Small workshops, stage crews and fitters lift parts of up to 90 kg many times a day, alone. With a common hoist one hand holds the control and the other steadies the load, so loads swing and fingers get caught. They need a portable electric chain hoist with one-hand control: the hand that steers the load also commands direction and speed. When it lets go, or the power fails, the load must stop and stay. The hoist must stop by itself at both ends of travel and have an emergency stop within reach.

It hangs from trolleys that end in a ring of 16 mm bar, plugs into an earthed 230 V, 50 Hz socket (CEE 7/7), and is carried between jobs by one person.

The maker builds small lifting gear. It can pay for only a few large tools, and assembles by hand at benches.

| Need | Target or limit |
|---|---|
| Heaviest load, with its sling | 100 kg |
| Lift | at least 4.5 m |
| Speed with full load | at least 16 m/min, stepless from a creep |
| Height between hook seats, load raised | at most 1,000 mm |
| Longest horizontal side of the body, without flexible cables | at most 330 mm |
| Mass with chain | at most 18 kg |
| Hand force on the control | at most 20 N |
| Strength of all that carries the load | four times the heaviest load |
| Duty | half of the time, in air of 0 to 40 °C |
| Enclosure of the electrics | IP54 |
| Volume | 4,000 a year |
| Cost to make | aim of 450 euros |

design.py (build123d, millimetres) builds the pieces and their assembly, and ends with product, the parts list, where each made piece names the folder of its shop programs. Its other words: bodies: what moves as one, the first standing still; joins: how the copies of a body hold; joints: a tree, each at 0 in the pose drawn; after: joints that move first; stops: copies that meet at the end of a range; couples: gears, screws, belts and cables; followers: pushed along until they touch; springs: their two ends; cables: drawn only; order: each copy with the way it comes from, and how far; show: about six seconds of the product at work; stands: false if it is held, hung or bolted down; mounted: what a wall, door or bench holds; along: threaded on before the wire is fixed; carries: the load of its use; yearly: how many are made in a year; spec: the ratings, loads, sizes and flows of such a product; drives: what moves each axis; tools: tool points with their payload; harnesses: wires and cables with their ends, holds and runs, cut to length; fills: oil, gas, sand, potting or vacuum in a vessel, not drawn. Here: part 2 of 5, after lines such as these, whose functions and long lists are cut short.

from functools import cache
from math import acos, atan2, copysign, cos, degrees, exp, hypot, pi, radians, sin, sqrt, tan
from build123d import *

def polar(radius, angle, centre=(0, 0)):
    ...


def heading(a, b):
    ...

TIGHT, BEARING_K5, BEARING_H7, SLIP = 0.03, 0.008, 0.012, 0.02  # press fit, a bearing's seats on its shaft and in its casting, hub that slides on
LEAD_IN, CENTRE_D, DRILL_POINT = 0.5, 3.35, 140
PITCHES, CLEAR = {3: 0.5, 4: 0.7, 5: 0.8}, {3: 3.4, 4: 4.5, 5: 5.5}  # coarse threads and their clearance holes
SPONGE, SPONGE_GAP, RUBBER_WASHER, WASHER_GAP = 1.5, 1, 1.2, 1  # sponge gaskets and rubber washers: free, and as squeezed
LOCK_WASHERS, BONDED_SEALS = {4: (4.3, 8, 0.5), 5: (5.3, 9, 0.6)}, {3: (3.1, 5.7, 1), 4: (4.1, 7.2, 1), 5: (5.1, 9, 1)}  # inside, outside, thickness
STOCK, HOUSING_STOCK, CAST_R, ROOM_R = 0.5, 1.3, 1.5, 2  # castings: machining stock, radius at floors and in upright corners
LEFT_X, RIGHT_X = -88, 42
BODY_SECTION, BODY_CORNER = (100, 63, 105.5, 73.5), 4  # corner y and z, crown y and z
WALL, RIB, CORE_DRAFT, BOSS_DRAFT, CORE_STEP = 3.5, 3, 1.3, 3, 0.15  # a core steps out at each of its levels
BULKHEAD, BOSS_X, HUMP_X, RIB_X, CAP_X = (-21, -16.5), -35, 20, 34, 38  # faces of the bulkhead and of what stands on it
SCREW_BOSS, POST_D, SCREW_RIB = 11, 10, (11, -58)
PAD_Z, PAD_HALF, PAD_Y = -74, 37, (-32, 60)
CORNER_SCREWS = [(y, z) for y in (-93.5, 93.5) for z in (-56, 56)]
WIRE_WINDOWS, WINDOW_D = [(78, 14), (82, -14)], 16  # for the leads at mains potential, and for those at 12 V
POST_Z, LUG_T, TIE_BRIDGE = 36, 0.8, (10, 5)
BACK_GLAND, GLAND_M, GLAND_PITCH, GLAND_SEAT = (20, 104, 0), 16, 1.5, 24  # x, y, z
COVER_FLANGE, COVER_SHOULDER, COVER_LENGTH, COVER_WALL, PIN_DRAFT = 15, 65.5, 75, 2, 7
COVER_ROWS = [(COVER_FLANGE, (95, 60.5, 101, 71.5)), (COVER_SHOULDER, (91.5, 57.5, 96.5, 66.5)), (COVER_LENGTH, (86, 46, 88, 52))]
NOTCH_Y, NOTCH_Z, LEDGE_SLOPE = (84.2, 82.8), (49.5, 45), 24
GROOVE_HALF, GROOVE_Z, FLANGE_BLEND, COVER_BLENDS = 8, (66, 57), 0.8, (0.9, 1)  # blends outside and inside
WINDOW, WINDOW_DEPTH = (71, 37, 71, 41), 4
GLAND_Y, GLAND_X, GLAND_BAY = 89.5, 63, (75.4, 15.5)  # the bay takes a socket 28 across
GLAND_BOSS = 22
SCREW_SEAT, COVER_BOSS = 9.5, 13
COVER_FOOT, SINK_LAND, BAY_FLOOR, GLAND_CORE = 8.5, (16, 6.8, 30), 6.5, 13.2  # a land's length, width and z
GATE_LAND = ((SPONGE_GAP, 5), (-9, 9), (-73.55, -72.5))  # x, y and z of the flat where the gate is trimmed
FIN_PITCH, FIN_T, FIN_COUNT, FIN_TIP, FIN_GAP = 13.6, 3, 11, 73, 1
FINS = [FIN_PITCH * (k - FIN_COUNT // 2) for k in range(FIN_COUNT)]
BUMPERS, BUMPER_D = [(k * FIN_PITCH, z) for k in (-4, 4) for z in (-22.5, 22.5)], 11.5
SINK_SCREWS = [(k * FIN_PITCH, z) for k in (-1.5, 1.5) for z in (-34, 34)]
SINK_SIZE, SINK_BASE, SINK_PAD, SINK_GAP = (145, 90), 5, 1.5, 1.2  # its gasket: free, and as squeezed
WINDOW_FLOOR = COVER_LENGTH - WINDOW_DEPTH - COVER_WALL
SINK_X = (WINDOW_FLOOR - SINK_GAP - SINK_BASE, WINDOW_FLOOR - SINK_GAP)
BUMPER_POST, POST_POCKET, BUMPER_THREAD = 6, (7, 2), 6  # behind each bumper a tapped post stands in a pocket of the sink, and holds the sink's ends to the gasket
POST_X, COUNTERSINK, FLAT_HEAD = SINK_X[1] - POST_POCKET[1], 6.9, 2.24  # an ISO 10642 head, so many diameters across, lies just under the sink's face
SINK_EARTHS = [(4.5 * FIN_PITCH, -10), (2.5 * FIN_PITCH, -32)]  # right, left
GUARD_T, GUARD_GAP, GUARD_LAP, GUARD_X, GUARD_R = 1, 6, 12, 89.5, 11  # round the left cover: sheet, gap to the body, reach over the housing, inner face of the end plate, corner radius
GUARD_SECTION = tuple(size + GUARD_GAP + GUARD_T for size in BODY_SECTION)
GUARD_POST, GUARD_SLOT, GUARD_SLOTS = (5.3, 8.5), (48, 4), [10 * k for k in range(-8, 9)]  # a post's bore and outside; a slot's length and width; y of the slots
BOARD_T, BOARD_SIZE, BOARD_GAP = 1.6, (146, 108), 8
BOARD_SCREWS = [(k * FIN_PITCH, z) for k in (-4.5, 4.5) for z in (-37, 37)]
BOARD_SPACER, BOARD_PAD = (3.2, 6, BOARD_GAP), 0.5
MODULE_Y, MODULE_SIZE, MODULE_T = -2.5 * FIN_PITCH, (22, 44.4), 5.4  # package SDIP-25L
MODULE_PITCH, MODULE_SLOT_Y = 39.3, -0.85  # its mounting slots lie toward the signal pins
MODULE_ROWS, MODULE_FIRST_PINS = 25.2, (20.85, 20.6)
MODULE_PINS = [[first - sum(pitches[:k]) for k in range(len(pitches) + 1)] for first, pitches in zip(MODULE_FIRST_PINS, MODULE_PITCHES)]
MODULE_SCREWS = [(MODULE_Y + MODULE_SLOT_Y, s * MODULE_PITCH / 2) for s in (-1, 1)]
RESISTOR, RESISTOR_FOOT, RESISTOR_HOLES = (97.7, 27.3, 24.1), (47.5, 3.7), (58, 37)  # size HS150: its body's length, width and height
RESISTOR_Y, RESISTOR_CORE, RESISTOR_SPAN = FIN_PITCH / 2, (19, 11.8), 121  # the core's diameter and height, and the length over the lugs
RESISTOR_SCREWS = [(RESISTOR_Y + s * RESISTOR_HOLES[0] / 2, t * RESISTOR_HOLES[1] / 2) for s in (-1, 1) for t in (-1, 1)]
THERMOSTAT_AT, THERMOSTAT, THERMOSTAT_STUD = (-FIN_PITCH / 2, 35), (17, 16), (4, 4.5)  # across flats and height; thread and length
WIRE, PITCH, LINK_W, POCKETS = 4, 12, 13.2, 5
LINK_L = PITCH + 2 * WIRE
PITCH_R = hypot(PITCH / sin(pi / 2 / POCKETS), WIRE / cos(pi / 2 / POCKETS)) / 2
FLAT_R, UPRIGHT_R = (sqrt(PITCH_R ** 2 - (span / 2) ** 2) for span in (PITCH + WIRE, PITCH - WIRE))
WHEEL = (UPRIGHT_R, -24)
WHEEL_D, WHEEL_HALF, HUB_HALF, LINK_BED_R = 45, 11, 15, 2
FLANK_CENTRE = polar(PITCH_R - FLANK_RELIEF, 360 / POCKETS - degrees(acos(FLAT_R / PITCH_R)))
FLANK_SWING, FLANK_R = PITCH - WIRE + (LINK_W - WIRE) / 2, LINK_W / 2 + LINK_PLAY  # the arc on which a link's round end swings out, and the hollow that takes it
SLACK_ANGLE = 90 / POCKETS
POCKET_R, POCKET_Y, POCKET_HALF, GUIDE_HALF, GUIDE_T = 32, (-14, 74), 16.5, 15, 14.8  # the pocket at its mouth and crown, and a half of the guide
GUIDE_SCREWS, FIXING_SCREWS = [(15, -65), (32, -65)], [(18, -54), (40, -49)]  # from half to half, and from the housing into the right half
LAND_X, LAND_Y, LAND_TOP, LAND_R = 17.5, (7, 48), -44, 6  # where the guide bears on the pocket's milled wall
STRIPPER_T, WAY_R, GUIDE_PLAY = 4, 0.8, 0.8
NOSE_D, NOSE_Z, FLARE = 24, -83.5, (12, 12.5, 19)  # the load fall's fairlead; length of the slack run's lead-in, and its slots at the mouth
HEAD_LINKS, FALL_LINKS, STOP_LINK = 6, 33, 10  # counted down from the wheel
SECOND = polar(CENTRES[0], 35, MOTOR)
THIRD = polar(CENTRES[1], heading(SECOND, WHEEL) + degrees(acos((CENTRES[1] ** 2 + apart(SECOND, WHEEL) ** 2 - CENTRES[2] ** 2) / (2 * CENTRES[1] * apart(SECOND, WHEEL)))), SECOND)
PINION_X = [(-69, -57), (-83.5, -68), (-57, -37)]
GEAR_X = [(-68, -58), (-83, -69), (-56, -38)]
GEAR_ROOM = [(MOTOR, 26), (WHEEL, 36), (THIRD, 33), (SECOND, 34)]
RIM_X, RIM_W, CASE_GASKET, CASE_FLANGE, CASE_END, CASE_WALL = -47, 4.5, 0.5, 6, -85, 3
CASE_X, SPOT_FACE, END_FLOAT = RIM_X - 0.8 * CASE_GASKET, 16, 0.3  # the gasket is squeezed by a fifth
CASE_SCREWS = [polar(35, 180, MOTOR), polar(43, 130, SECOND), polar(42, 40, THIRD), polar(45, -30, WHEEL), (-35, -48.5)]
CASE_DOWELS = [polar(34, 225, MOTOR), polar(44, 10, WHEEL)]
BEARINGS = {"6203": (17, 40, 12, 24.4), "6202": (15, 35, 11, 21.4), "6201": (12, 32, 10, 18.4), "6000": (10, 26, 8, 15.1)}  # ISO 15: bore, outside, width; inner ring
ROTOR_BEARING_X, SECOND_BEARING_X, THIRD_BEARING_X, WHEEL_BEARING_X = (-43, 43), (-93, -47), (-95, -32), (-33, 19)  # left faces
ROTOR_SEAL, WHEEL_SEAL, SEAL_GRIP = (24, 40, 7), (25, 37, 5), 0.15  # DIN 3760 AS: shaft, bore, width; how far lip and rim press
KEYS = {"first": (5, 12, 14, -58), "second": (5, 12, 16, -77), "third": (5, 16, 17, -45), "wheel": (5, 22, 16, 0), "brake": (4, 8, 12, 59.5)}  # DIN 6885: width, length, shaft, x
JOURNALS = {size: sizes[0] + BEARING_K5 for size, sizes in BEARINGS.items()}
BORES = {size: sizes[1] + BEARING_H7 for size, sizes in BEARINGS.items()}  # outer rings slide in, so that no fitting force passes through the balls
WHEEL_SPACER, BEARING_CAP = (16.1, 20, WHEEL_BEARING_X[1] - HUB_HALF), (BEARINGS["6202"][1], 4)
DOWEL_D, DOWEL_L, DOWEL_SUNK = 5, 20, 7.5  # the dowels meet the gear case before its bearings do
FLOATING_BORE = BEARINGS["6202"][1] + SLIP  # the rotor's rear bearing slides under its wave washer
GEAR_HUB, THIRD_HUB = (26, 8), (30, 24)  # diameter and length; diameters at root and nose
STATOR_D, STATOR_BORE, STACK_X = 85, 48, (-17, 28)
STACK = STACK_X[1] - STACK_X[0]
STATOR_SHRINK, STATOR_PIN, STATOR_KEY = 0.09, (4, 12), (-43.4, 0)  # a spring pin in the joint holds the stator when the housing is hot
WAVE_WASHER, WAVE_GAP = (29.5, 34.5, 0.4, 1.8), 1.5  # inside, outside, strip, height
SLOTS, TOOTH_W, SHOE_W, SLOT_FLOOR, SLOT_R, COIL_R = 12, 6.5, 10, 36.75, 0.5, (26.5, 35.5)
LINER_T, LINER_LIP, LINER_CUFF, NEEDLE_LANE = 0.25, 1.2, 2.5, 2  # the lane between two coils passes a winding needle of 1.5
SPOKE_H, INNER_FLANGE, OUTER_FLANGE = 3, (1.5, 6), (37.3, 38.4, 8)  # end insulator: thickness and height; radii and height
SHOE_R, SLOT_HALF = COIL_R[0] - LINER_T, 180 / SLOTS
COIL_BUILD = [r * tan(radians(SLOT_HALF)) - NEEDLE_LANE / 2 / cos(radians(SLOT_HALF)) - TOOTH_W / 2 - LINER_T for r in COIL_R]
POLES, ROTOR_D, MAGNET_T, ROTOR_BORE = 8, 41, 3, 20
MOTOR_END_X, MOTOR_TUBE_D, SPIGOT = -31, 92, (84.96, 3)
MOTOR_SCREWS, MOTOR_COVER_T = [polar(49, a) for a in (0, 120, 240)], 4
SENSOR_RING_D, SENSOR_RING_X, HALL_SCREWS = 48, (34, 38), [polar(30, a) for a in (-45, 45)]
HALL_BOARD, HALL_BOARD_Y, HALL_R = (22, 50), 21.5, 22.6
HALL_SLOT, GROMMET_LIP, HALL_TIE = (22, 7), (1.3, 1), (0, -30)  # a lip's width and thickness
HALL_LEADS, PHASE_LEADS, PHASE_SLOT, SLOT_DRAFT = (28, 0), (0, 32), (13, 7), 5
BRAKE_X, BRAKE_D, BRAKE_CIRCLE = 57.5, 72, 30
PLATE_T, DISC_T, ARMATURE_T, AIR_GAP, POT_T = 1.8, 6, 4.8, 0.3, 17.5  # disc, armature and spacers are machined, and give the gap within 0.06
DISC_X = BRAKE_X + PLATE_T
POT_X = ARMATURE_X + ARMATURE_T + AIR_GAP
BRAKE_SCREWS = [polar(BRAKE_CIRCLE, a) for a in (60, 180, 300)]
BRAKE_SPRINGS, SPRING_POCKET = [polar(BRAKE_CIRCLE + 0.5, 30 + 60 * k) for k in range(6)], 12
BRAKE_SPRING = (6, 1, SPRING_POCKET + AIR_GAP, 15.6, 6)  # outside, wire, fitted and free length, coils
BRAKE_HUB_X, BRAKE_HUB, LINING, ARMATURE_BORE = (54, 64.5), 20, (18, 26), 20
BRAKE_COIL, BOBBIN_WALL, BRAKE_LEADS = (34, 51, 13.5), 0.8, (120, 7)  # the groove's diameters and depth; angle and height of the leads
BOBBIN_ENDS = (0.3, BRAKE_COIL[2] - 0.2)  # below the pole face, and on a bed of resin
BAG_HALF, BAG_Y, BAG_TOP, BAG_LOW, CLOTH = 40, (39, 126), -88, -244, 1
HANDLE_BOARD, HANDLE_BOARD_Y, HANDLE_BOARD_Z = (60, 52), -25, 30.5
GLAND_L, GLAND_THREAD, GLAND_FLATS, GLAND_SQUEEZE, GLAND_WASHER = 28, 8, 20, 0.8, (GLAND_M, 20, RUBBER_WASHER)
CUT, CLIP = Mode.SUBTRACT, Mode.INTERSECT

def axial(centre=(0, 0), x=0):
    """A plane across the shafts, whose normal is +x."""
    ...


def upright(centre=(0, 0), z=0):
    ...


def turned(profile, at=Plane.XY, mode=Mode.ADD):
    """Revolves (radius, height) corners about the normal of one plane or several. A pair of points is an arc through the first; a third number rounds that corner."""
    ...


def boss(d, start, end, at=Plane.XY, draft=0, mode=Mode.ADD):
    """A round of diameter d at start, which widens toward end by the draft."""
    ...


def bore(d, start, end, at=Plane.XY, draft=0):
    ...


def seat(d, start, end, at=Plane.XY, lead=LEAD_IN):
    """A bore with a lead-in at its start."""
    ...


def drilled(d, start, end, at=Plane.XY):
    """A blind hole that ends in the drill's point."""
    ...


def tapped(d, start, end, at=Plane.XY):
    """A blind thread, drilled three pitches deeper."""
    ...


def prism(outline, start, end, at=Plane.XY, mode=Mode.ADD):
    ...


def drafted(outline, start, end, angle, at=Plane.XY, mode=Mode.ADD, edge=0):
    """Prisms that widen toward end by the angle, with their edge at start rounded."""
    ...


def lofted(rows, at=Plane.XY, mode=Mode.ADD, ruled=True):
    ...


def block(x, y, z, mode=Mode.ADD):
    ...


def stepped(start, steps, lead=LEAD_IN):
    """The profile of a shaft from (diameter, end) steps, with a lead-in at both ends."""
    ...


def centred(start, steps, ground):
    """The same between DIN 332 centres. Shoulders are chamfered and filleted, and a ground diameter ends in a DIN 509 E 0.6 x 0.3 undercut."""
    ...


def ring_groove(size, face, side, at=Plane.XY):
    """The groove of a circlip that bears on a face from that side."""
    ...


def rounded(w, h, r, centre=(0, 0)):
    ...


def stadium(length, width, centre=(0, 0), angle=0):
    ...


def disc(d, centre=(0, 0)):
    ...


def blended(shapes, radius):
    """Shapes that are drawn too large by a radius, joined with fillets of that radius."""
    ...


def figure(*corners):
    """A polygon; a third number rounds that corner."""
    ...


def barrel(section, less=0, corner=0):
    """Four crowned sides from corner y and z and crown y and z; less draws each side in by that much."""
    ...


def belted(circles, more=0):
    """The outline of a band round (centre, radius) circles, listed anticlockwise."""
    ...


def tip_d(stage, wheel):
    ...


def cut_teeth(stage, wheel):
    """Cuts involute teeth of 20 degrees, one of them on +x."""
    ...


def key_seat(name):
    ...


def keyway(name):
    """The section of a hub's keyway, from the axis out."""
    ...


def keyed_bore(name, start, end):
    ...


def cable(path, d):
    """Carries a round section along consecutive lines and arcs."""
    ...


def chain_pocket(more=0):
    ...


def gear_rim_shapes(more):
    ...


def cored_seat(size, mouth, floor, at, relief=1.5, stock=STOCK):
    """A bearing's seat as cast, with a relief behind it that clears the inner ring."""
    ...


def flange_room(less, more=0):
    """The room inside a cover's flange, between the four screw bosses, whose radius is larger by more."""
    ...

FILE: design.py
@cache
def cover_form(less):
    """The solid form of an end cover, or with less = wall the room inside it."""
    flange, far = COVER_FLANGE - less, COVER_LENGTH + 1
    rows = [(x - less * part, barrel(section, less * lean)) for (x, section), part, lean in zip(COVER_ROWS, (1, 0.5, 1), (1, 1, 0.6))]
    half, bay_y, bay_z = GROOVE_HALF + less, GLAND_BAY[0] - 0.9 * less, GLAND_BAY[1] + less
    with BuildPart() as hollows:
        for sz in (1, -1):
            for sy in (1, -1):
                lofted([(x, figure(*[(sy * a, sz * b) for a, b in ((y - less, z - less), (y + 30, z - less - (30 + less) * tan(radians(LEDGE_SLOPE))), (y + 30, 80), (y - less, 80))]))
                        for x, y, z in zip((flange, far), NOTCH_Y, NOTCH_Z)], axial())
            lofted([(x, figure((-half - flare, sz * (z - less)), (half + flare, sz * (z - less)), (half + flare + 2, sz * (z + 14)), (-half - flare - 2, sz * (z + 14))))
                    for x, z, flare in zip((flange, far), GROOVE_Z, (0, 0.5))], axial())
        drafted(rounded(40, 2 * bay_z, 2, (bay_y + 20, 0)), GLAND_X - BAY_FLOOR * bool(less), far, 2.4 if less else 1.5, axial())
        drafted(barrel(WINDOW, 0.2 - 1.5 * less, 1 + less), COVER_LENGTH - WINDOW_DEPTH - less, far, SLOT_DRAFT, axial())
    with BuildPart() as form:
        lofted(rows, axial())
        add(hollows.part, mode=CUT)
        if less:
            drafted(flange_room(less + 1, 0.6), flange, 0, 2.8, axial(), edge=FLANGE_BLEND)
        else:
            drafted(barrel(BODY_SECTION, 0.35, BODY_CORNER - 0.35), flange, SPONGE_GAP, 1.4, axial(), edge=FLANGE_BLEND)
        fillet([edge for edge in form.edges() if edge.center().X > COVER_FLANGE + 1], COVER_BLENDS[bool(less)])
        boss(GLAND_BOSS - 1.7 * less, GLAND_X - BAY_FLOOR * bool(less), flange, Plane((0, GLAND_Y, 0), (0, -1, 0), (1, 0, 0)), BOSS_DRAFT)
        if not less:
            fillet(form.faces().filter_by(Plane.YZ).sort_by(Axis.X)[1].inner_wires()[0].edges(), FLANGE_BLEND)
    return form.part


@cache
def cover_outside():
    """The form with its screw seats, the slots for the heat sink's fins, and four bumpers that guard them."""
    r, face = BUMPER_D / 2 - 0.25, COVER_LENGTH - WINDOW_DEPTH
    with BuildPart() as outside:
        add(cover_form(0))
        block(*GATE_LAND)
        turned([(0, SCREW_SEAT), (4.7, SCREW_SEAT), (5.1, COVER_FLANGE), (0, COVER_FLANGE)], [axial(at) for at in CORNER_SCREWS], CUT)
        drafted(fin_field(0.4), WINDOW_FLOOR, WINDOW_FLOOR + COVER_WALL + 0.2, PIN_DRAFT, axial(), CUT)
        turned([(0, WINDOW_FLOOR), (r + 0.85, WINDOW_FLOOR), (r + 0.7, face), (r + 0.15, face, 0.55), (r, COVER_LENGTH, 0.8), (0, COVER_LENGTH)], [axial(at) for at in BUMPERS])
        bore(CLEAR[4], WINDOW_FLOOR, COVER_LENGTH, [axial(at) for at in SINK_SCREWS], PIN_DRAFT)
    return outside.part


@cache
def cover_inside():
    with BuildPart() as inside:
        add(cover_form(COVER_WALL))
        boss(CLEAR[5], SCREW_SEAT, 0, [axial(at) for at in CORNER_SCREWS], BOSS_DRAFT)
        drafted(disc(GLAND_CORE), GLAND_X - COVER_WALL, GLAND_X - BAY_FLOOR, SLOT_DRAFT, axial((GLAND_Y, 0)), edge=FLANGE_BLEND)
    return inside.part


def sink_lands(more=0):
    length, width, z = SINK_LAND
    return Sketch([stadium(length + 2 * more, width + 2 * more, (y, copysign(z, side)), 90).face() for y, side in SINK_SCREWS])


@cache
def cover_stops():
    """Feet on the housing, and lands and posts on the heat sink: they set the gaskets' squeeze, and carry the screws' force, heat and earth."""
    corners = [axial(at) for at in CORNER_SCREWS]
    with BuildPart() as stops:
        boss(COVER_FOOT, 0, SPONGE_GAP, corners, 10)
        bore(CLEAR[5], SCREW_SEAT, 0, corners, BOSS_DRAFT)
        drafted(sink_lands(), SINK_X[1], WINDOW_FLOOR, 10, axial())
        bore(CLEAR[4], WINDOW_FLOOR, SINK_X[1], [axial(at) for at in SINK_SCREWS], 10)
        boss(BUMPER_POST, POST_X, WINDOW_FLOOR, [axial(at) for at in BUMPERS], SLOT_DRAFT)
    return stops.part


@cache
def make_end_cover():
    """Die-cast along x; its whole skin gives off the heat of the sink behind it."""
    posts = [axial(at) for at in BUMPERS]
    with BuildPart() as cover:
        add(cover_outside())
        add(cover_inside(), mode=CUT)
        add(cover_stops())
        bore(3, POST_X, POST_X + BUMPER_THREAD, posts)
        drilled(3 - PITCHES[3], POST_X, POST_X + BUMPER_THREAD + 2 * PITCHES[3], posts)
    return cover.part


def make_cover_gasket():
    with BuildPart() as gasket:
        prism(barrel(BODY_SECTION, 0.2, BODY_CORNER), 0, SPONGE)
        prism(flange_room(WALL + 0.5), 0, SPONGE, mode=CUT)
        bore(COVER_FOOT + 0.5, 0, SPONGE, [upright(at) for at in CORNER_SCREWS])
    return gasket.part


def make_control_cover():
    """The same casting, drilled through and tapped M16 x 1.5 for the mains gland."""
    with BuildPart() as cover:
        add(make_end_cover())
        bore(GLAND_M, GLAND_X - GLAND_THREAD - 1, GLAND_X, axial((GLAND_Y, 0)))
    return cover.part


def air_slots(centres, angle=0):
    """Slots that let air through, but no finger."""
    with BuildSketch() as slots:
        with Locations(centres):
            SlotOverall(*GUARD_SLOT, rotation=angle)
    return slots.sketch


def make_guard_band():
    """A strip, rolled to the body's crown, bent at four corners and welded at its ends; it laps over the housing."""
    with BuildPart() as band:
        prism(barrel(GUARD_SECTION, corner=GUARD_R), -GUARD_LAP, GUARD_X, axial())
        prism(barrel(GUARD_SECTION, GUARD_T, GUARD_R - GUARD_T), -GUARD_LAP, GUARD_X, axial(), CUT)
        prism(air_slots([(50, y) for y in GUARD_SLOTS]), -100, 100, mode=CUT)
    return band.part


def make_guard_end():
    """Welded to the band and to four posts, through which its screws also hold the left cover."""
    with BuildPart() as plate:
        prism(barrel(GUARD_SECTION, corner=GUARD_R), GUARD_X, GUARD_X + GUARD_T, axial())
        prism(air_slots([(y, z) for y in GUARD_SLOTS for z in (-27, 27)], 90), GUARD_X, GUARD_X + GUARD_T, axial(), CUT)
        bore(CLEAR[5], GUARD_X, GUARD_X + GUARD_T, [axial(at) for at in CORNER_SCREWS])
    return plate.part


def make_guard_post():
    """Stands on the sealing washer of a cover screw's seat."""
    return ring(*GUARD_POST, GUARD_X - SCREW_SEAT - BONDED_SEALS[5][2])


def fin_field(play):
    """The fins as seen from the end, or with play their slots."""
    window = barrel(WINDOW, FIN_GAP - play)
    with BuildSketch() as field:
        with Locations([(y, 0) for y in FINS]):
            Rectangle(FIN_T + 2 * play, SINK_SIZE[1])
        add(window, mode=CLIP)
        with Locations(BUMPERS):
            Circle(BUMPER_D / 2 + FIN_GAP - play, mode=CUT)
    return field.sketch


def sink_section():
    """The corners of the extruded profile."""
    half, tip = SINK_SIZE[0] / 2, FIN_TIP - SINK_X[0]
    fin = [(FIN_T / 2, SINK_BASE), (FIN_T / 2, tip - 0.5), (FIN_T / 2 - 0.5, tip)]
    return [(-half, 0), (half, 0), (half, SINK_BASE), *[(y + s * a, b) for y in FINS[::-1] for s in (1, -1) for a, b in fin[::s]], (-half, SINK_BASE)]


def make_heat_sink():
    """Extruded, with the fin ends milled; tapped for either the board and power module or the resistor and thermostat."""
    with BuildPart() as sink:
        prism(figure(*sink_section()), -SINK_SIZE[1] / 2, SINK_SIZE[1] / 2, Plane.XZ)
        with BuildSketch(Plane.XY.offset(SINK_BASE)):
            Rectangle(*SINK_SIZE)
            add(barrel(WINDOW, FIN_GAP), mode=CUT)
            with Locations(BUMPERS):
                Circle(BUMPER_D / 2 + FIN_GAP)
        extrude(amount=FIN_TIP - SINK_X[1], mode=CUT)
        bore(4, 0, SINK_BASE, [upright(at) for at in (*SINK_SCREWS, *RESISTOR_SCREWS, *SINK_EARTHS, THERMOSTAT_AT)])
        bore(3, 0, SINK_BASE, [upright(at) for at in BOARD_SCREWS + MODULE_SCREWS])
        bore(POST_POCKET[0], SINK_BASE - POST_POCKET[1], SINK_BASE, [upright(at) for at in BUMPERS])
        seat(CLEAR[3], 0, SINK_BASE, [upright(at) for at in BUMPERS], (COUNTERSINK - CLEAR[3]) / 2)
    return sink.part


def make_sink_gasket():
    """Soft, self-adhesive silicone of 2 W/m K: it leads the sink's heat into the whole cover, seals round every fin, land and post, and shuts the tapped holes."""
    with BuildPart() as gasket:
        prism(rounded(*SINK_SIZE, 2), 0, SINK_PAD)
        for opening in (fin_field(0), sink_lands(0.3)):
            prism(opening, 0, SINK_PAD, mode=CUT)
        bore(POST_POCKET[0], 0, SINK_PAD, [upright(at) for at in BUMPERS])
    return gasket.part


def case_flange(less=0):
    return blended(gear_rim_shapes(3 - less), 3)


CASE_SEATS = [(size, CASE_END - BEARINGS[size][2] - END_FLOAT, at) for size, at in (("6000", SECOND), ("6201", THIRD))]


@cache
def case_casting():
    back = CASE_END - CASE_WALL
    with BuildPart() as casting:
        drafted(case_flange(0.35), CASE_X - CASE_FLANGE, CASE_X + STOCK, BOSS_DRAFT, axial())
        drafted(belted(GEAR_ROOM, CASE_WALL - 1), back, CASE_X - CASE_FLANGE, CORE_DRAFT, axial(), edge=CASE_WALL + CAST_R)
        for size, floor, at in CASE_SEATS:
            r, top = BEARINGS[size][1] / 2 + 3.5, floor - 1 - CASE_WALL
            turned([(0, back), (r + 0.6, back), (r, top, 2), (0, top)], axial(at))
        lands = [face for x in (back, CASE_X - CASE_FLANGE) for face in casting.faces().filter_by(Plane.YZ).filter_by_position(Axis.X, x - 0.01, x + 0.01)]
        fillet([edge for face in lands for wire in face.inner_wires() for edge in wire.edges()], 1)
        drafted(belted(GEAR_ROOM, -0.9), CASE_END, CASE_X + STOCK, CORE_DRAFT, axial(), CUT, CAST_R)
        for size, floor, at in CASE_SEATS:
            cored_seat(size, CASE_END, floor, axial(at), 1)
    return casting.part


def make_gear_case():
    with BuildPart() as case:
        add(case_casting())
        split(bisect_by=axial(x=CASE_X), keep=Keep.BOTTOM)
        for size, floor, at in CASE_SEATS:
            seat(BORES[size], CASE_END, floor, axial(at))
        bore(CLEAR[5], CASE_X, CASE_X - CASE_FLANGE, [axial(at) for at in CASE_SCREWS])
        bore(DOWEL_D + SLIP, CASE_X, CASE_X - CASE_FLANGE, [axial(at) for at in CASE_DOWELS])
    return case.part


def make_case_gasket():
    with BuildPart() as gasket:
        prism(case_flange(), 0, CASE_GASKET)
        prism(belted(GEAR_ROOM), 0, CASE_GASKET, mode=CUT)
        bore(CLEAR[5], 0, CASE_GASKET, [upright(at) for at in CASE_SCREWS])
        bore(DOWEL_D, 0, CASE_GASKET, [upright(at) for at in CASE_DOWELS])
    return gasket.part


# Gear train. Shafts and wheels lie along their own z, with z = 0 in the plane of the chain.

ROTOR_SEATS = (JOURNALS["6203"], ROTOR_SEAL[0], ROTOR_BORE + TIGHT, JOURNALS["6202"], KEYS["brake"][2] - SLIP)
SECOND_SEATS = (JOURNALS["6000"], KEYS["first"][2] + TIGHT)
THIRD_SEATS = (JOURNALS["6201"], KEYS["second"][2] + TIGHT)
WHEEL_SEATS = (KEYS["third"][2] - SLIP, JOURNALS["6203"], WHEEL_SEAL[0], KEYS["wheel"][2] - SLIP, JOURNALS["6202"])
WHEEL_CLIP_X = WHEEL_BEARING_X[1] + BEARINGS["6202"][2]


def make_rotor_shaft():
    front, seal, core, back, hub = ROTOR_SEATS
    with BuildPart() as shaft:
        turned(centred(PINION_X[0][0], [(tip_d(0, False), PINION_X[0][1]), (11.8, ROTOR_BEARING_X[0] - 1), (front, ROTOR_BEARING_X[0] + BEARINGS["6203"][2]), (seal, STACK_X[0]), (core, STACK_X[1]),
                                        (18, ROTOR_BEARING_X[1]), (back, BRAKE_HUB_X[0]), (hub, BRAKE_HUB_X[1] + 3)], ROTOR_SEATS))
        ring_groove(12, BRAKE_HUB_X[1], 1)
        key_seat("brake")
        cut_teeth(0, False)
    return shaft.part


def make_second_shaft():
    journal, gear = SECOND_SEATS
    with BuildPart() as shaft:
        turned(centred(SECOND_BEARING_X[0], [(journal, CASE_END), (14, PINION_X[1][0]), (tip_d(1, False), PINION_X[1][1]), (gear, SECOND_BEARING_X[1]),
                                             (journal, SECOND_BEARING_X[1] + BEARINGS["6000"][2])], SECOND_SEATS))
        key_seat("first")
        cut_teeth(1, False)
    return shaft.part


def make_third_shaft():
    journal, gear = THIRD_SEATS
    with BuildPart() as shaft:
        turned(centred(THIRD_BEARING_X[0], [(journal, CASE_END), (gear, GEAR_X[1][1]), (20, PINION_X[2][0]), (tip_d(2, False), PINION_X[2][1]), (17, THIRD_BEARING_X[1]),
                                            (journal, THIRD_BEARING_X[1] + BEARINGS["6201"][2])], THIRD_SEATS))
        key_seat("second")
        cut_teeth(2, False)
    return shaft.part


def make_wheel_shaft():
    """The third gear and the chain wheel slide onto their seats; only the bearings are pressed."""
    gear, front, seal, wheel, back = WHEEL_SEATS
    with BuildPart() as shaft:
        turned(centred(GEAR_X[2][0] - 3.5, [(gear, WHEEL_BEARING_X[0] - 1), (front, WHEEL_BEARING_X[0] + BEARINGS["6203"][2]), (seal, -HUB_HALF), (wheel, WHEEL_BEARING_X[1] - 2),
                                            (back, WHEEL_CLIP_X + 3)], WHEEL_SEATS))
        ring_groove(17, GEAR_X[2][0], -1)
        ring_groove(15, WHEEL_CLIP_X, 1)
        key_seat("third")
        key_seat("wheel")
    return shaft.part


def gear_rim(stage):
    """The start of a wheel's profile: its left face and chamfered rim."""
    r, (left, right) = tip_d(stage, True) / 2, GEAR_X[stage]
    return [(0, left), (r - LEAD_IN, left), (r, left + LEAD_IN), (r, right - LEAD_IN), (r - LEAD_IN, right)]


def make_first_gear():
    (left, right), r, nose = GEAR_X[0], GEAR_HUB[0] / 2, GEAR_X[0][1] + GEAR_HUB[1]
    with BuildPart() as gear:
        turned([*gear_rim(0), (r, right, 1.5), (r, nose - LEAD_IN), (r - LEAD_IN, nose), (0, nose)])
        keyed_bore("first", left, nose)
        cut_teeth(0, True)
    return gear.part


def make_second_gear():
    with BuildPart() as gear:
        turned([*gear_rim(1), (0, GEAR_X[1][1])])
        keyed_bore("second", *GEAR_X[1])
        cut_teeth(1, True)
    return gear.part


def make_third_gear():
    (left, right), nose = GEAR_X[2], WHEEL_BEARING_X[0]
    root, tip = (d / 2 for d in THIRD_HUB)
    with BuildPart() as gear:
        turned([*gear_rim(2), (root, right, 1.5), (root, nose - root + tip), (tip, nose), (0, nose)])
        keyed_bore("third", left, nose)
        cut_teeth(2, True)
    return gear.part


# Motor

def slot_wall(lip, less=0):
    """The corners of a slot that lies along +x, from one shoe's side at the radius lip round to the other's; less draws the wall in."""
    flank, shoe, side, inside = TOOTH_W / 2 + less, SHOE_R + less, SHOE_W / 2 + less, SLOT_R - less
    root = (SLOT_FLOOR - less - flank * sin(radians(SLOT_HALF))) / cos(radians(SLOT_HALF))
    on_tooth = [(lip, side), (shoe, side, LINER_T + less), (shoe, flank, inside), (root, flank, inside)]
    return [(*polar(hypot(u, v), s * (heading((0, 0), (u, v)) - SLOT_HALF)), *r) for s in (1, -1) for u, v, *r in on_tooth[::s]]


def make_stator_core(stock=0):
    slot = figure(*slot_wall(STATOR_BORE / 2 - 1))
    with BuildPart() as core:
        with BuildSketch():
            Circle((STATOR_D + STATOR_SHRINK) / 2 + stock)
            with Locations(STATOR_KEY):
                Circle(STATOR_PIN[0] / 2, mode=CUT)
            with PolarLocations(0, SLOTS, SLOT_HALF):
                add(slot, mode=CUT)
            Circle(STATOR_BORE / 2, mode=CUT)
        extrude(amount=STACK)
    return core.part


def make_slot_liner():
    """Covers the yoke, both teeth and their shoes, and stands out at both ends of the stack."""
    lip = SHOE_R - LINER_LIP
    with BuildPart() as liner:
        prism(figure(*slot_wall(lip), *slot_wall(lip, LINER_T)[::-1]), -LINER_CUFF, STACK + LINER_CUFF)
    return liner.part


def make_end_insulator():
    """A spoke on the end of each tooth carries its coil, between two flanges that keep the turns from rotor and housing."""
    (t, height), (inner, outer, top) = INNER_FLANGE, OUTER_FLANGE
    half, lean = TOOTH_W / 2, top * tan(radians(0.6))
    with BuildPart() as spoke:
        prism(figure((-half, 0), (half, 0), (half, SPOKE_H, SLOT_R), (-half, SPOKE_H, SLOT_R)), SHOE_R - t / 2, (inner + outer) / 2, Plane.YZ)
        drafted(rounded(t - 2 * lean, SHOE_W - 2 * lean, SLOT_R, (SHOE_R - t / 2, 0)), height, 0, 0.6)
    with BuildPart() as insulator:
        turned([(inner, 0), (outer, 0), (outer - lean, top), (inner + lean, top)])
        with PolarLocations(0, SLOTS):
            add(spoke.part)
    return insulator.part


def round_tooth(build):
    return rounded(TOOTH_W + 2 * (LINER_T + build), STACK + 2 * (SPOKE_H + build), SLOT_R + build, (0, STACK / 2))


def make_stator_coil():
    with BuildPart() as coil:
        lofted([(r, round_tooth(build)) for r, build in zip(COIL_R, COIL_BUILD)], Plane.YZ)
        prism(round_tooth(0), *COIL_R, Plane.YZ, CUT)
    return coil.part


def make_slot_wedge():
    """Pushed into the needle's lane after winding: it parts two phases, and holds their turns to the teeth."""
    inner, outer = SHOE_R - LINER_LIP / 2, SLOT_FLOOR - LINER_T
    with BuildPart() as wedge:
        prism(rounded(outer - inner, STACK + 2 * INNER_FLANGE[1], 1.5, ((inner + outer) / 2, STACK / 2)), 0, NEEDLE_LANE)
    return wedge.part


def make_rotor_core(stock=0):
    with BuildPart() as core:
        boss(ROTOR_D, 0, STACK)
        bore(ROTOR_BORE - 2 * stock, 0, STACK)
    return core.part


def make_rotor_magnet():
    with BuildPart() as magnet:
        with BuildSketch(Plane.XZ):
            with Locations((ROTOR_D / 2, 0)):
                Rectangle(MAGNET_T, STACK, align=Align.MIN)
        revolve(axis=Axis.Z, revolution_arc=0.8 * 360 / POLES)
    return magnet.part


BRAKE_FACE, REAR_SEAT = BRAKE_X - RIGHT_X, ROTOR_BEARING_X[1] + BEARINGS["6202"][2] + WAVE_GAP - RIGHT_X


@cache
def motor_cover_casting():
    top, (spigot, deep) = BRAKE_FACE + STOCK, SPIGOT
    ribs = [stadium(20, RIB + 3, polar(BRAKE_CIRCLE - 8, heading((0, 0), at)), heading((0, 0), at)) for at in BRAKE_SCREWS]
    hub = blended([disc(42 + 3), *ribs, *[disc(8.5 + 3, at) for at in BRAKE_SCREWS]], 1.5)
    with BuildPart() as casting:
        drafted(blended([disc(MOTOR_TUBE_D - 2 + 6), *[disc(SCREW_BOSS + 6, at) for at in MOTOR_SCREWS]], 3), MOTOR_COVER_T, -STOCK, BOSS_DRAFT)
        drafted(hub, top, MOTOR_COVER_T, 2)
        fillet(casting.faces().filter_by(Plane.XY).sort_by(Axis.Z)[1].inner_wires()[0].edges(), 0.8)
        boss(spigot + 2 * STOCK, -deep - STOCK, -STOCK, draft=BOSS_DRAFT)
        fillet(casting.faces().filter_by(Plane.XY).sort_by(Axis.Z)[1].inner_wires()[0].edges(), 0.8)
        turned([(0, -deep - STOCK), (spigot / 2 - 3, -deep - STOCK), (spigot / 2 - 3.4, 0, 1), (0, 0)], mode=CUT)
        cored_seat("6202", 0, REAR_SEAT, Plane.XY, top - REAR_SEAT + 1)
        for way_out in (stadium(*HALL_SLOT, HALL_LEADS, 90), stadium(*PHASE_SLOT, PHASE_LEADS)):
            drafted(way_out, MOTOR_COVER_T, 0, SLOT_DRAFT, mode=CUT)
        drafted(stadium(*(size + 2 * GROMMET_LIP[0] + 0.4 for size in HALL_SLOT), HALL_LEADS, 90), GROMMET_LIP[1], 0, 2 * SLOT_DRAFT, mode=CUT)  # takes a grommet's lip under the Hall board
    return casting.part


def make_motor_cover():
    r, deep = SPIGOT[0] / 2, SPIGOT[1]
    with BuildPart() as cover:
        add(motor_cover_casting())
        turned([(0, -deep), (r - LEAD_IN, -deep), (r, LEAD_IN - deep), (r, 0), (MOTOR_TUBE_D, 0), (MOTOR_TUBE_D, BRAKE_FACE), (0, BRAKE_FACE)], mode=CLIP)
        seat(FLOATING_BORE, 0, REAR_SEAT)
        bore(CLEAR[5], 0, MOTOR_COVER_T, [upright(at) for at in MOTOR_SCREWS])
        bore(3, 0, MOTOR_COVER_T, [upright(at) for at in HALL_SCREWS])
        bore(4, 0, MOTOR_COVER_T, upright(HALL_TIE))
        tapped(4, BRAKE_FACE, BRAKE_FACE - 11, [upright(at) for at in BRAKE_SCREWS])
    return cover.part


def oval_grommet(slot, inner_face=0):
    """Lines a slot of the motor cover."""
    width, t = GROMMET_LIP
    lip, hole = (stadium(*(size + more for size in slot)) for more in (2 * width, -1.6))
    with BuildPart() as grommet:
        drafted(stadium(*slot), MOTOR_COVER_T, inner_face, SLOT_DRAFT)
        for start in (inner_face - t, MOTOR_COVER_T):
            prism(lip, start, start + t)
        prism(hole, -t, MOTOR_COVER_T + t, mode=CUT)
    return grommet.part


def make_hall_board():
    with BuildPart() as board:
        prism(rounded(*HALL_BOARD, 8, (HALL_BOARD_Y, 0)), 0, BOARD_T)
        bore(BEARINGS["6202"][1] + 1, 0, BOARD_T)
        bore(3.2, 0, BOARD_T, [upright(at) for at in HALL_SCREWS])
    return board.part


# Brake

def make_friction_plate():
    with BuildPart() as plate:
        boss(BRAKE_D, 0, PLATE_T)
        bore(30, 0, PLATE_T)
        bore(CLEAR[4], 0, PLATE_T, [upright(at) for at in BRAKE_SCREWS])
    return plate.part


def hub_square(play=0):
    return rounded(BRAKE_HUB + play, BRAKE_HUB + play, 3)


def make_brake_hub():
    """Sintered; the disc slides on its square."""
    with BuildPart() as hub:
        prism(hub_square(), *BRAKE_HUB_X)
        bore(KEYS["brake"][2], *BRAKE_HUB_X)
        prism(keyway("brake"), *BRAKE_HUB_X, mode=CUT)
        turned([(BRAKE_HUB / 2 - 0.8, BRAKE_HUB_X[0]), (BRAKE_HUB, BRAKE_HUB_X[0]), (BRAKE_HUB, BRAKE_HUB_X[0] + 1.5), (BRAKE_HUB / 2 - 0.3, BRAKE_HUB_X[0] + 1.5)], mode=CUT)
    return hub.part


def make_brake_disc(stock=0):
    """Pressed from phenolic friction compound, and faced on both sides."""
    (inner, outer), low, top = LINING, -stock, DISC_T + stock
    with BuildPart() as lining:
        turned([(0, 0.5), (inner - 1, 0.5), (inner + 2 * stock, low), (outer, low), (outer - 0.15, top), (inner + 2 * stock, top), (inner - 1, DISC_T - 0.5), (0, DISC_T - 0.5)])
        drafted(hub_square(0.3), DISC_T, 0, 0.6, mode=CUT)
    return lining.part


def make_armature():
    """Slides on the three spacers, which take the brake's torque."""
    with BuildPart() as armature:
        with BuildSketch():
            Circle(BRAKE_D / 2)
            Circle(ARMATURE_BORE / 2, mode=CUT)
            with PolarLocations(BRAKE_CIRCLE + 5, len(BRAKE_SCREWS), heading((0, 0), BRAKE_SCREWS[0])):
                SlotCenterToCenter(10, 7.6, mode=CUT)
        extrude(amount=ARMATURE_T)
    return armature.part


LEAD_HOLE = Plane((0, 0, BRAKE_LEADS[1]), (0, 0, 1), (*polar(1, BRAKE_LEADS[0]), 0))


def pot_blank():
    r = BRAKE_D / 2
    with BuildPart() as blank:
        turned([(9, 0), (r - LEAD_IN, 0), (r, LEAD_IN), (r, POT_T - 1), (r - 1, POT_T), (9, POT_T), (8.5, POT_T - LEAD_IN), (8.5, LEAD_IN)])
    return blank.part


def make_brake_pot():
    with BuildPart() as pot:
        add(pot_blank())
        add(ring(*BRAKE_COIL), mode=CUT)
        bore(CLEAR[4], 0, POT_T, [upright(at) for at in BRAKE_SCREWS])
        bore(BRAKE_SPRING[0] + 0.5, 0, SPRING_POCKET, [upright(at) for at in BRAKE_SPRINGS])
        bore(5, BRAKE_COIL[1] / 2 - 1, BRAKE_D / 2, LEAD_HOLE)
    return pot.part

def make_brake_bobbin():
    inner, outer, (low, top) = BRAKE_COIL[0] / 2 + 0.1, BRAKE_COIL[1] / 2 - 0.1, BOBBIN_ENDS
    barrel_r = inner + BOBBIN_WALL + 0.15
    with BuildPart() as bobbin:
        turned([(inner + 0.15, low), (outer, low), (outer, low + BOBBIN_WALL), (barrel_r, low + BOBBIN_WALL + 0.1, BOBBIN_WALL / 2), (barrel_r, top - BOBBIN_WALL - 0.1, BOBBIN_WALL / 2), (outer, top - BOBBIN_WALL), (outer, top), (inner, top)])
    return bobbin.part


def make_brake_coil():
    """Wound on the bobbin, and potted in the groove."""
    with BuildPart() as coil:
        boss(BRAKE_COIL[1] - 1.2, BOBBIN_ENDS[0] + BOBBIN_WALL + 0.1, BOBBIN_ENDS[1] - BOBBIN_WALL - 0.1)
        bore(BRAKE_COIL[0] + 2 * BOBBIN_WALL + 0.5, 0, BRAKE_COIL[2])
        fillet(coil.edges().filter_by(GeomType.CIRCLE), BOBBIN_WALL / 2)
    return coil.part


def make_brake_spacer():
    return ring(4.2, 7, POT_X - DISC_X)


def make_brake_spring():
    return coil_spring(*BRAKE_SPRING)


# Electrics

def make_main_board():
    with BuildPart() as board:
        prism(rounded(*BOARD_SIZE, 3), 0, BOARD_T)
        bore(3.2, 0, BOARD_T, [upright(at) for at in BOARD_SCREWS])
        bore(7, 0, BOARD_T, [upright(at) for at in MODULE_SCREWS])
        for s, hole, pins in zip((-1, 1), (1.1, 1.5), MODULE_PINS):
            bore(hole, 0, BOARD_T, [upright((MODULE_Y + s * MODULE_ROWS / 2, y)) for y in pins])
    return board.part


def make_board_pad():
    """Self-adhesive film on the heat sink, under the main board's live pins; it is open round the module, the spacers, the sink's screws and the earth lug."""
    with BuildPart() as pad:
        prism(rounded(*(size - 2 for size in SINK_SIZE), 3), 0, BOARD_PAD)
        prism(rounded(*(size + 1 for size in MODULE_SIZE), 1, (MODULE_Y, 0)), 0, BOARD_PAD, mode=CUT)
        prism(rounded(36, 36, 3, (SINK_EARTHS[0][0] + 3, 3 - SINK_EARTHS[0][1])), 0, BOARD_PAD, mode=CUT)
        bore(BOARD_SPACER[1] + 0.5, 0, BOARD_PAD, [upright(at) for at in BOARD_SCREWS])
        bore(CLEAR[4], 0, BOARD_PAD, [upright(at) for at in SINK_SCREWS])
    return pad.part


def make_handle_board():
    with BuildPart() as board:
        prism(rounded(*HANDLE_BOARD, 1), 0, BOARD_T)
    return board.part


def make_power_module():
    tip = BOARD_GAP + BOARD_T + 1
    with BuildPart() as module:
        prism(rounded(*MODULE_SIZE, 1), 0, MODULE_T)
        for s, pins in zip((-1, 1), MODULE_PINS):
            prism(stadium(3 * CLEAR[3], CLEAR[3], (MODULE_SLOT_Y, s * (MODULE_PITCH / 2 + CLEAR[3])), 90), 0, MODULE_T, mode=CUT)
            root, row = s * (MODULE_SIZE[0] / 2 - 1), s * MODULE_ROWS / 2
            pin = figure((root, 3), (row + s / 4, 3), (row + s / 4, tip), (row - s / 4, tip), (row - s / 4, 3.5), (root, 3.5))
            extrude([(Plane.XZ.offset(-y) * pin).face() for y in pins], 0.35, both=True)
    return module.part


def make_resistor_core():
    """The winding on its ceramic former."""
    with BuildPart() as core:
        boss(RESISTOR_CORE[0], -RESISTOR[0] / 2, RESISTOR[0] / 2, axial((0, RESISTOR_CORE[1])))
    return core.part


def make_resistor_lug():
    root, tip, height = RESISTOR[0] / 2, RESISTOR_SPAN / 2, RESISTOR_CORE[1]
    with BuildPart() as lug:
        boss(3, root, tip - 6, axial((0, height)))
        prism(stadium(8, 5, (tip - 4, 0)), height - 0.5, height + 0.5)
    return lug.part


def make_braking_resistor():
    (length, width, height), (foot, t) = RESISTOR, RESISTOR_FOOT
    with BuildPart() as resistor:
        with BuildSketch(Plane.YZ):
            add([rounded(width, height, 1.5, (0, height / 2)), rounded(foot, t, 0.5, (0, t / 2))])
            with Locations((0, height)), GridLocations(4, 1, 6, 1):
                Rectangle(2, 3, mode=CUT)
        extrude(amount=length / 2, both=True)
        add(make_resistor_core(), mode=CUT)
        bore(CLEAR[4], 0, t, [upright((y - RESISTOR_Y, z)) for y, z in RESISTOR_SCREWS])
    return resistor.part


def make_thermostat():
    (flats, height), (d, length) = THERMOSTAT, THERMOSTAT_STUD
    with BuildPart() as thermostat:
        add(hexagon(flats, 6))
        turned(stepped(-length, [(d, 0), (flats - 1, height)]))
    return thermostat.part


def make_tie_mount():
    reach, height = TIE_BRIDGE
    with BuildPart() as mount:
        prism(rounded(reach + 8, 9, 2, (reach / 2 - 0.5, 0)), 0, 2)
        block((reach - 2.5, reach + 1.5), (-4, 4), (2, height))
        block((0, 2 * reach), (-2, 2), (2, height - 1.5), CUT)
        bore(CLEAR[4], 0, 2)
    return mount.part


def make_grommet():
    (left, right), r = BULKHEAD, WINDOW_D / 2
    with BuildPart() as grommet:
        turned([(1.9, left - 2, 1), (r + 2, left - 2, 1), (r + 2, left), (r, left), (r, right), (r + 2, right), (r + 2, right + 2, 1), (1.9, right + 2, 1)])
    return grommet.part


# Chain drive

def link_pocket():
    """The bed of a flat link. Each flank is what the link's end sweeps as it swings in or out about the next flat link's pivot."""
    bed, slope = FLAT_R - WIRE / 2, tan(pi / POCKETS)
    with BuildPart() as pocket:
        prism(figure((bed, -bed * slope), (WHEEL_D, -WHEEL_D * slope), (WHEEL_D, WHEEL_D * slope), (bed, bed * slope)), -FLANK_R, FLANK_R)
        turned([(0, -FLANK_R), (FLANK_SWING, -FLANK_R), ((FLANK_SWING - FLANK_R, 0), (FLANK_SWING, FLANK_R)), (0, FLANK_R)],
               [Plane((FLANK_CENTRE[0], s * FLANK_CENTRE[1]), x_dir=(-1, 0, 0)) for s in (-1, 1)], CUT)
        fillet(pocket.faces().sort_by(Axis.X)[0].edges(), LINK_BED_R)
    return pocket.part


def wheel_blank():
    rim, root, half = WHEEL_D / 2, UPRIGHT_R - LINK_W / 2 - 0.3, WIRE / 2 + 0.4
    side = [(0, HUB_HALF), (12.5, HUB_HALF), (13, HUB_HALF - 0.5), (13, WHEEL_HALF, 0.6), (rim - 1, WHEEL_HALF), (rim, WHEEL_HALF - 1), (rim, half + 0.5), (rim - 0.5, half), (root, half, 1)]
    with BuildPart() as blank:
        turned(side + [(r, -z, *more) for r, z, *more in side[::-1]])
        keyed_bore("wheel", -HUB_HALF, HUB_HALF)
    return blank.part


def make_chain_wheel():
    """Flat links lie in the pockets; upright links and the stripper run in the groove."""
    with BuildPart() as wheel:
        add(wheel_blank())
        pocket = link_pocket()
        with PolarLocations(0, POCKETS):
            add(pocket, mode=CUT)
    return wheel.part


def chain_way(half):
    """A band along the chain: up the load fall, over the wheel and down the slack run. At each pocket both runs move from the flat links' radius out to the pitch circle."""
    with BuildSketch() as band:
        with BuildLine():
            ends = []
            for r in (FLAT_R - half, PITCH_R + half):
                onto, off = polar(r, 180, WHEEL), polar(r, SLACK_ANGLE, WHEEL)
                ends.append((polar(80, -90, onto), polar(80, SLACK_ANGLE - 90, off)))
                Line(ends[-1][0], onto)
                ThreePointArc(onto, polar(r, 90, WHEEL), off)
                Line(off, ends[-1][1])
            for a, b in zip(*ends):
                Line(a, b)
        make_face()
    return band.sketch


SLACK_START = polar((FLAT_R + PITCH_R) / 2, SLACK_ANGLE, WHEEL)
SLACK_MOUTH = Plane((0, *polar((SLACK_START[1] - PAD_Z) / cos(radians(SLACK_ANGLE)), SLACK_ANGLE - 90, SLACK_START)), (1, 0, 0), (0, *polar(1, SLACK_ANGLE + 90)))


def stripper_outline(more=0):
    reach = FLAT_R - LINK_W / 2 - 0.7 + more
    off, low = polar(reach, SLACK_ANGLE, WHEEL), PAD_Z - more
    return figure((WHEEL[0] - reach, low), (off[0] + (off[1] - low) * tan(radians(SLACK_ANGLE)), low), polar(9, SLACK_ANGLE - 90, off), (WHEEL[0] - reach, WHEEL[1] - 9))


def flare_rows():
    """Depth, width and length of a slot of the slack run's lead-in, outside its mouth and at its end."""
    length, *mouth = FLARE
    return [(depth, *(wide + (close - wide) * depth / length for wide, close in zip(mouth, (WIRE, LINK_W)))) for depth in (-length / 3, length)]


@cache
def guide_casting(side):
    """The right (1) or left (-1) half of the chain guide, investment-cast, with stock on its joint face and land."""
    rim, cheek, hub, r = WHEEL_D / 2 + GUIDE_PLAY, WHEEL_HALF + GUIDE_PLAY, 13 + GUIDE_PLAY, NOSE_D / 2
    with BuildPart() as guide:
        drafted(chain_pocket(-GUIDE_PLAY), GUIDE_T, -STOCK, 0, axial(), edge=CAST_R)
        if side > 0:
            prism(rounded(LAND_Y[1] - LAND_Y[0], 2 * (LAND_TOP - PAD_Z), 3, (sum(LAND_Y) / 2, PAD_Z)), GUIDE_T, LAND_X + STOCK, axial())
        split(bisect_by=upright(z=PAD_Z))
        if side > 0:
            outer = guide.faces().filter_by(Axis.X).sort_by(Axis.X)[-2]
            fillet(outer.edges().filter_by_position(Axis.Y, LAND_Y[0] - 1, LAND_Y[1] + 1).filter_by_position(Axis.Z, PAD_Z + 1, LAND_TOP + 1), WAY_R)
        turned([(0, PAD_Z + 1), (r + 1, PAD_Z + 1), (r + 1, PAD_Z), (r, PAD_Z, 0.6), (r, NOSE_Z, 1), (0, NOSE_Z)])
        split(bisect_by=axial(x=-STOCK))
        for outline, depth in ((chain_way(WIRE / 2 + 0.7), LINK_W / 2 + 0.6), (chain_way(LINK_W / 2 + 0.7), WIRE / 2 + 0.5), (stripper_outline(1), STRIPPER_T / 2)):
            drafted(outline, depth, -STOCK, 0, axial(), CUT, WAY_R)
        turned([(0, -STOCK), (rim, -STOCK), (rim, cheek, 1), (hub, cheek), (hub, GUIDE_HALF), (0, GUIDE_HALF)], axial(WHEEL), CUT)
        # A cone leads the taut fall in; the slack run's two slots flare, and turn a twisted link into line
        turned([(0, NOSE_Z), (r - 3, NOSE_Z), (3, NOSE_Z + 6), (0, NOSE_Z + 6)], mode=CUT)
        for s in (1, -1):
            lofted([(depth, rounded(*sizes[::s], WAY_R)) for depth, *sizes in flare_rows()], SLACK_MOUTH, CUT)
        if side < 0:
            mirror(about=Plane.YZ, mode=Mode.REPLACE)
    return guide.part


def make_right_guide():
    with BuildPart() as guide:
        add(guide_casting(1))
        split(bisect_by=axial())
        split(bisect_by=axial(x=LAND_X), keep=Keep.BOTTOM)
        bore(CLEAR[5], 0, LAND_X, [axial(at) for at in GUIDE_SCREWS])
        bore(10, GUIDE_HALF - 6, LAND_X, [axial(at) for at in GUIDE_SCREWS])
        tapped(5, LAND_X, LAND_X - 9.5, [axial(at) for at in FIXING_SCREWS])
    return guide.part


def make_left_guide():
    with BuildPart() as guide:
        add(guide_casting(-1))
        split(bisect_by=axial(), keep=Keep.BOTTOM)
        bore(5, 0, -GUIDE_HALF, [axial(at) for at in GUIDE_SCREWS])
    return guide.part


def make_stripper():
    lead_in = [tuple(SLACK_MOUTH.from_local_coords((0, s * length / 2, depth)))[1:] for s in (1, -1) for depth, _, length in flare_rows()[::s]]
    with BuildPart() as stripper:
        prism(stripper_outline(), 0, STRIPPER_T)
        bore(2 * UPRIGHT_R - LINK_W + 0.6, 0, STRIPPER_T, upright(WHEEL))
        prism(figure(*lead_in), 0, STRIPPER_T, mode=CUT)
        fillet(stripper.edges().filter_by(Axis.Z), 0.5)
        bore(5.2, 0, STRIPPER_T, [upright(at) for at in GUIDE_SCREWS])
    return stripper.part


def make_wheel_spacer():
    """Holds the chain wheel to its shaft's shoulder, from the far bearing and its circlip."""
    return ring(*WHEEL_SPACER)


@cache
def link():
    (a, b), r = (s * (LINK_L - LINK_W) / 2 for s in (-1, 1)), (LINK_W - WIRE) / 2
    with BuildPart() as one:
        for s in (1, -1):
            cable([Edge.make_line((s * a, -s * r), (s * b, -s * r)), Edge.make_tangent_arc((s * b, -s * r), (s, 0), (s * b, s * r))], WIRE - 0.04)
    return one.part.solid()


@cache
def folded_link():
    with BuildPart() as one:
        prism(stadium(LINK_L, LINK_W), -1.85, 1.85)
        prism(stadium(PITCH + 1.2, LINK_W - 2 * WIRE + 1.2), -2, 2, mode=CUT)
    return one.part.solid()


def chain(links, shape=link):
    """Links from their middle, their direction and the way across them."""
    return [shape().moved(Plane(at, along, Vector(along).cross(Vector(across))).location) for at, along, across in links]


X, Y, Z = Vector(1, 0, 0), Vector(0, 1, 0), Vector(0, 0, 1)
SLACK_RUN = 5 * PITCH + WIRE
SLACK_Y = polar(SLACK_RUN, SLACK_ANGLE - 90, polar(PITCH_R, SLACK_ANGLE, WHEEL))[0]
HEAP_ROWS, HEAP_FOLDS, HEAP_STEP, HEAP_SHIFT, HEAP_Y = 8, 5, 8.7, 4.2, 82.2
HEAP_Z = BAG_LOW + CLOTH + LINK_W / 2 + (PITCH + WIRE) / 2


def fall(numbers):
    return [((0, 0, WHEEL[1] - k * PITCH), Z, X if k % 2 else Y) for k in numbers]


def fold(k, level=0):
    """Where a link of the k-th fold of the slack chain lies in the bag."""
    row, place = divmod(k, HEAP_FOLDS)
    place = HEAP_FOLDS - 1 - place if row % 2 else place
    return Vector(((HEAP_ROWS - 1) / 2 - row) * HEAP_STEP, HEAP_Y + (place - HEAP_FOLDS // 2) * (PITCH + WIRE) + (0.5 - row % 2) * HEAP_SHIFT, HEAP_Z + level * PITCH)


LAST_FOLD = HEAP_ROWS * HEAP_FOLDS - 1
TAIL_START = fold(LAST_FOLD, 8) + Z * (PITCH + WIRE) / 2 + Y * WIRE
TAIL_END = [TAIL_START + Y * (3 * PITCH - WIRE) + X * (WIRE + k * PITCH) for k in range(5)]


def make_load_chain():
    """The chain from the load fall over the wheel into the bag, where it lies in folds."""
    links, pivot = fall(range(HEAD_LINKS)), Vector(0, 0, WHEEL[1] + (PITCH - WIRE) / 2)
    for k, angle in enumerate([90 - 180 / POCKETS * n for n in range(1, 5)] + [SLACK_ANGLE - 90] * 5 + [-90] * 4):
        along, span = Vector(0, *polar(1, angle)), PITCH + (-WIRE if k % 2 else WIRE)
        links.append((pivot + along * span / 2, along, along.cross(X) if k % 2 else X))
        pivot += along * span
    way = fold(0, 7) + Z * (PITCH - WIRE) - pivot
    links += [(pivot + way * part, way, Y if k % 2 == 0 else way.cross(Y)) for k, part in enumerate((0.15, 0.5, 0.85))] + [(fold(0, 7), Z, X)]
    folds = []
    for k in range(LAST_FOLD + 1):
        count = 9 if k == LAST_FOLD else 3 if 0 < min(k, LAST_FOLD - k) < HEAP_FOLDS else 7
        folds += [(fold(k, n), Z, X if n % 2 else Y) for n in range(count)]
        if k < LAST_FOLD:
            level, up = (count - 1, Z) if k % 2 else (0, -Z)
            middle = (fold(k, level) + fold(k + 1, level)) / 2
            folds.append((middle + up * (PITCH - WIRE), X, Z) if k % HEAP_FOLDS == HEAP_FOLDS - 1 else (middle + up * WIRE, Y, X))
    links += [(TAIL_START + Y * k * PITCH, Y, Z if k % 2 else X) for k in range(3)]
    return Compound(chain(links + [(at, X, Y if k % 2 else Z) for k, at in enumerate(TAIL_END)]) + chain(folds, folded_link))


def make_chain_fall():
    """The end of the same chain that carries the handle."""
    return Compound(chain(fall(range(HEAD_LINKS, FALL_LINKS))))
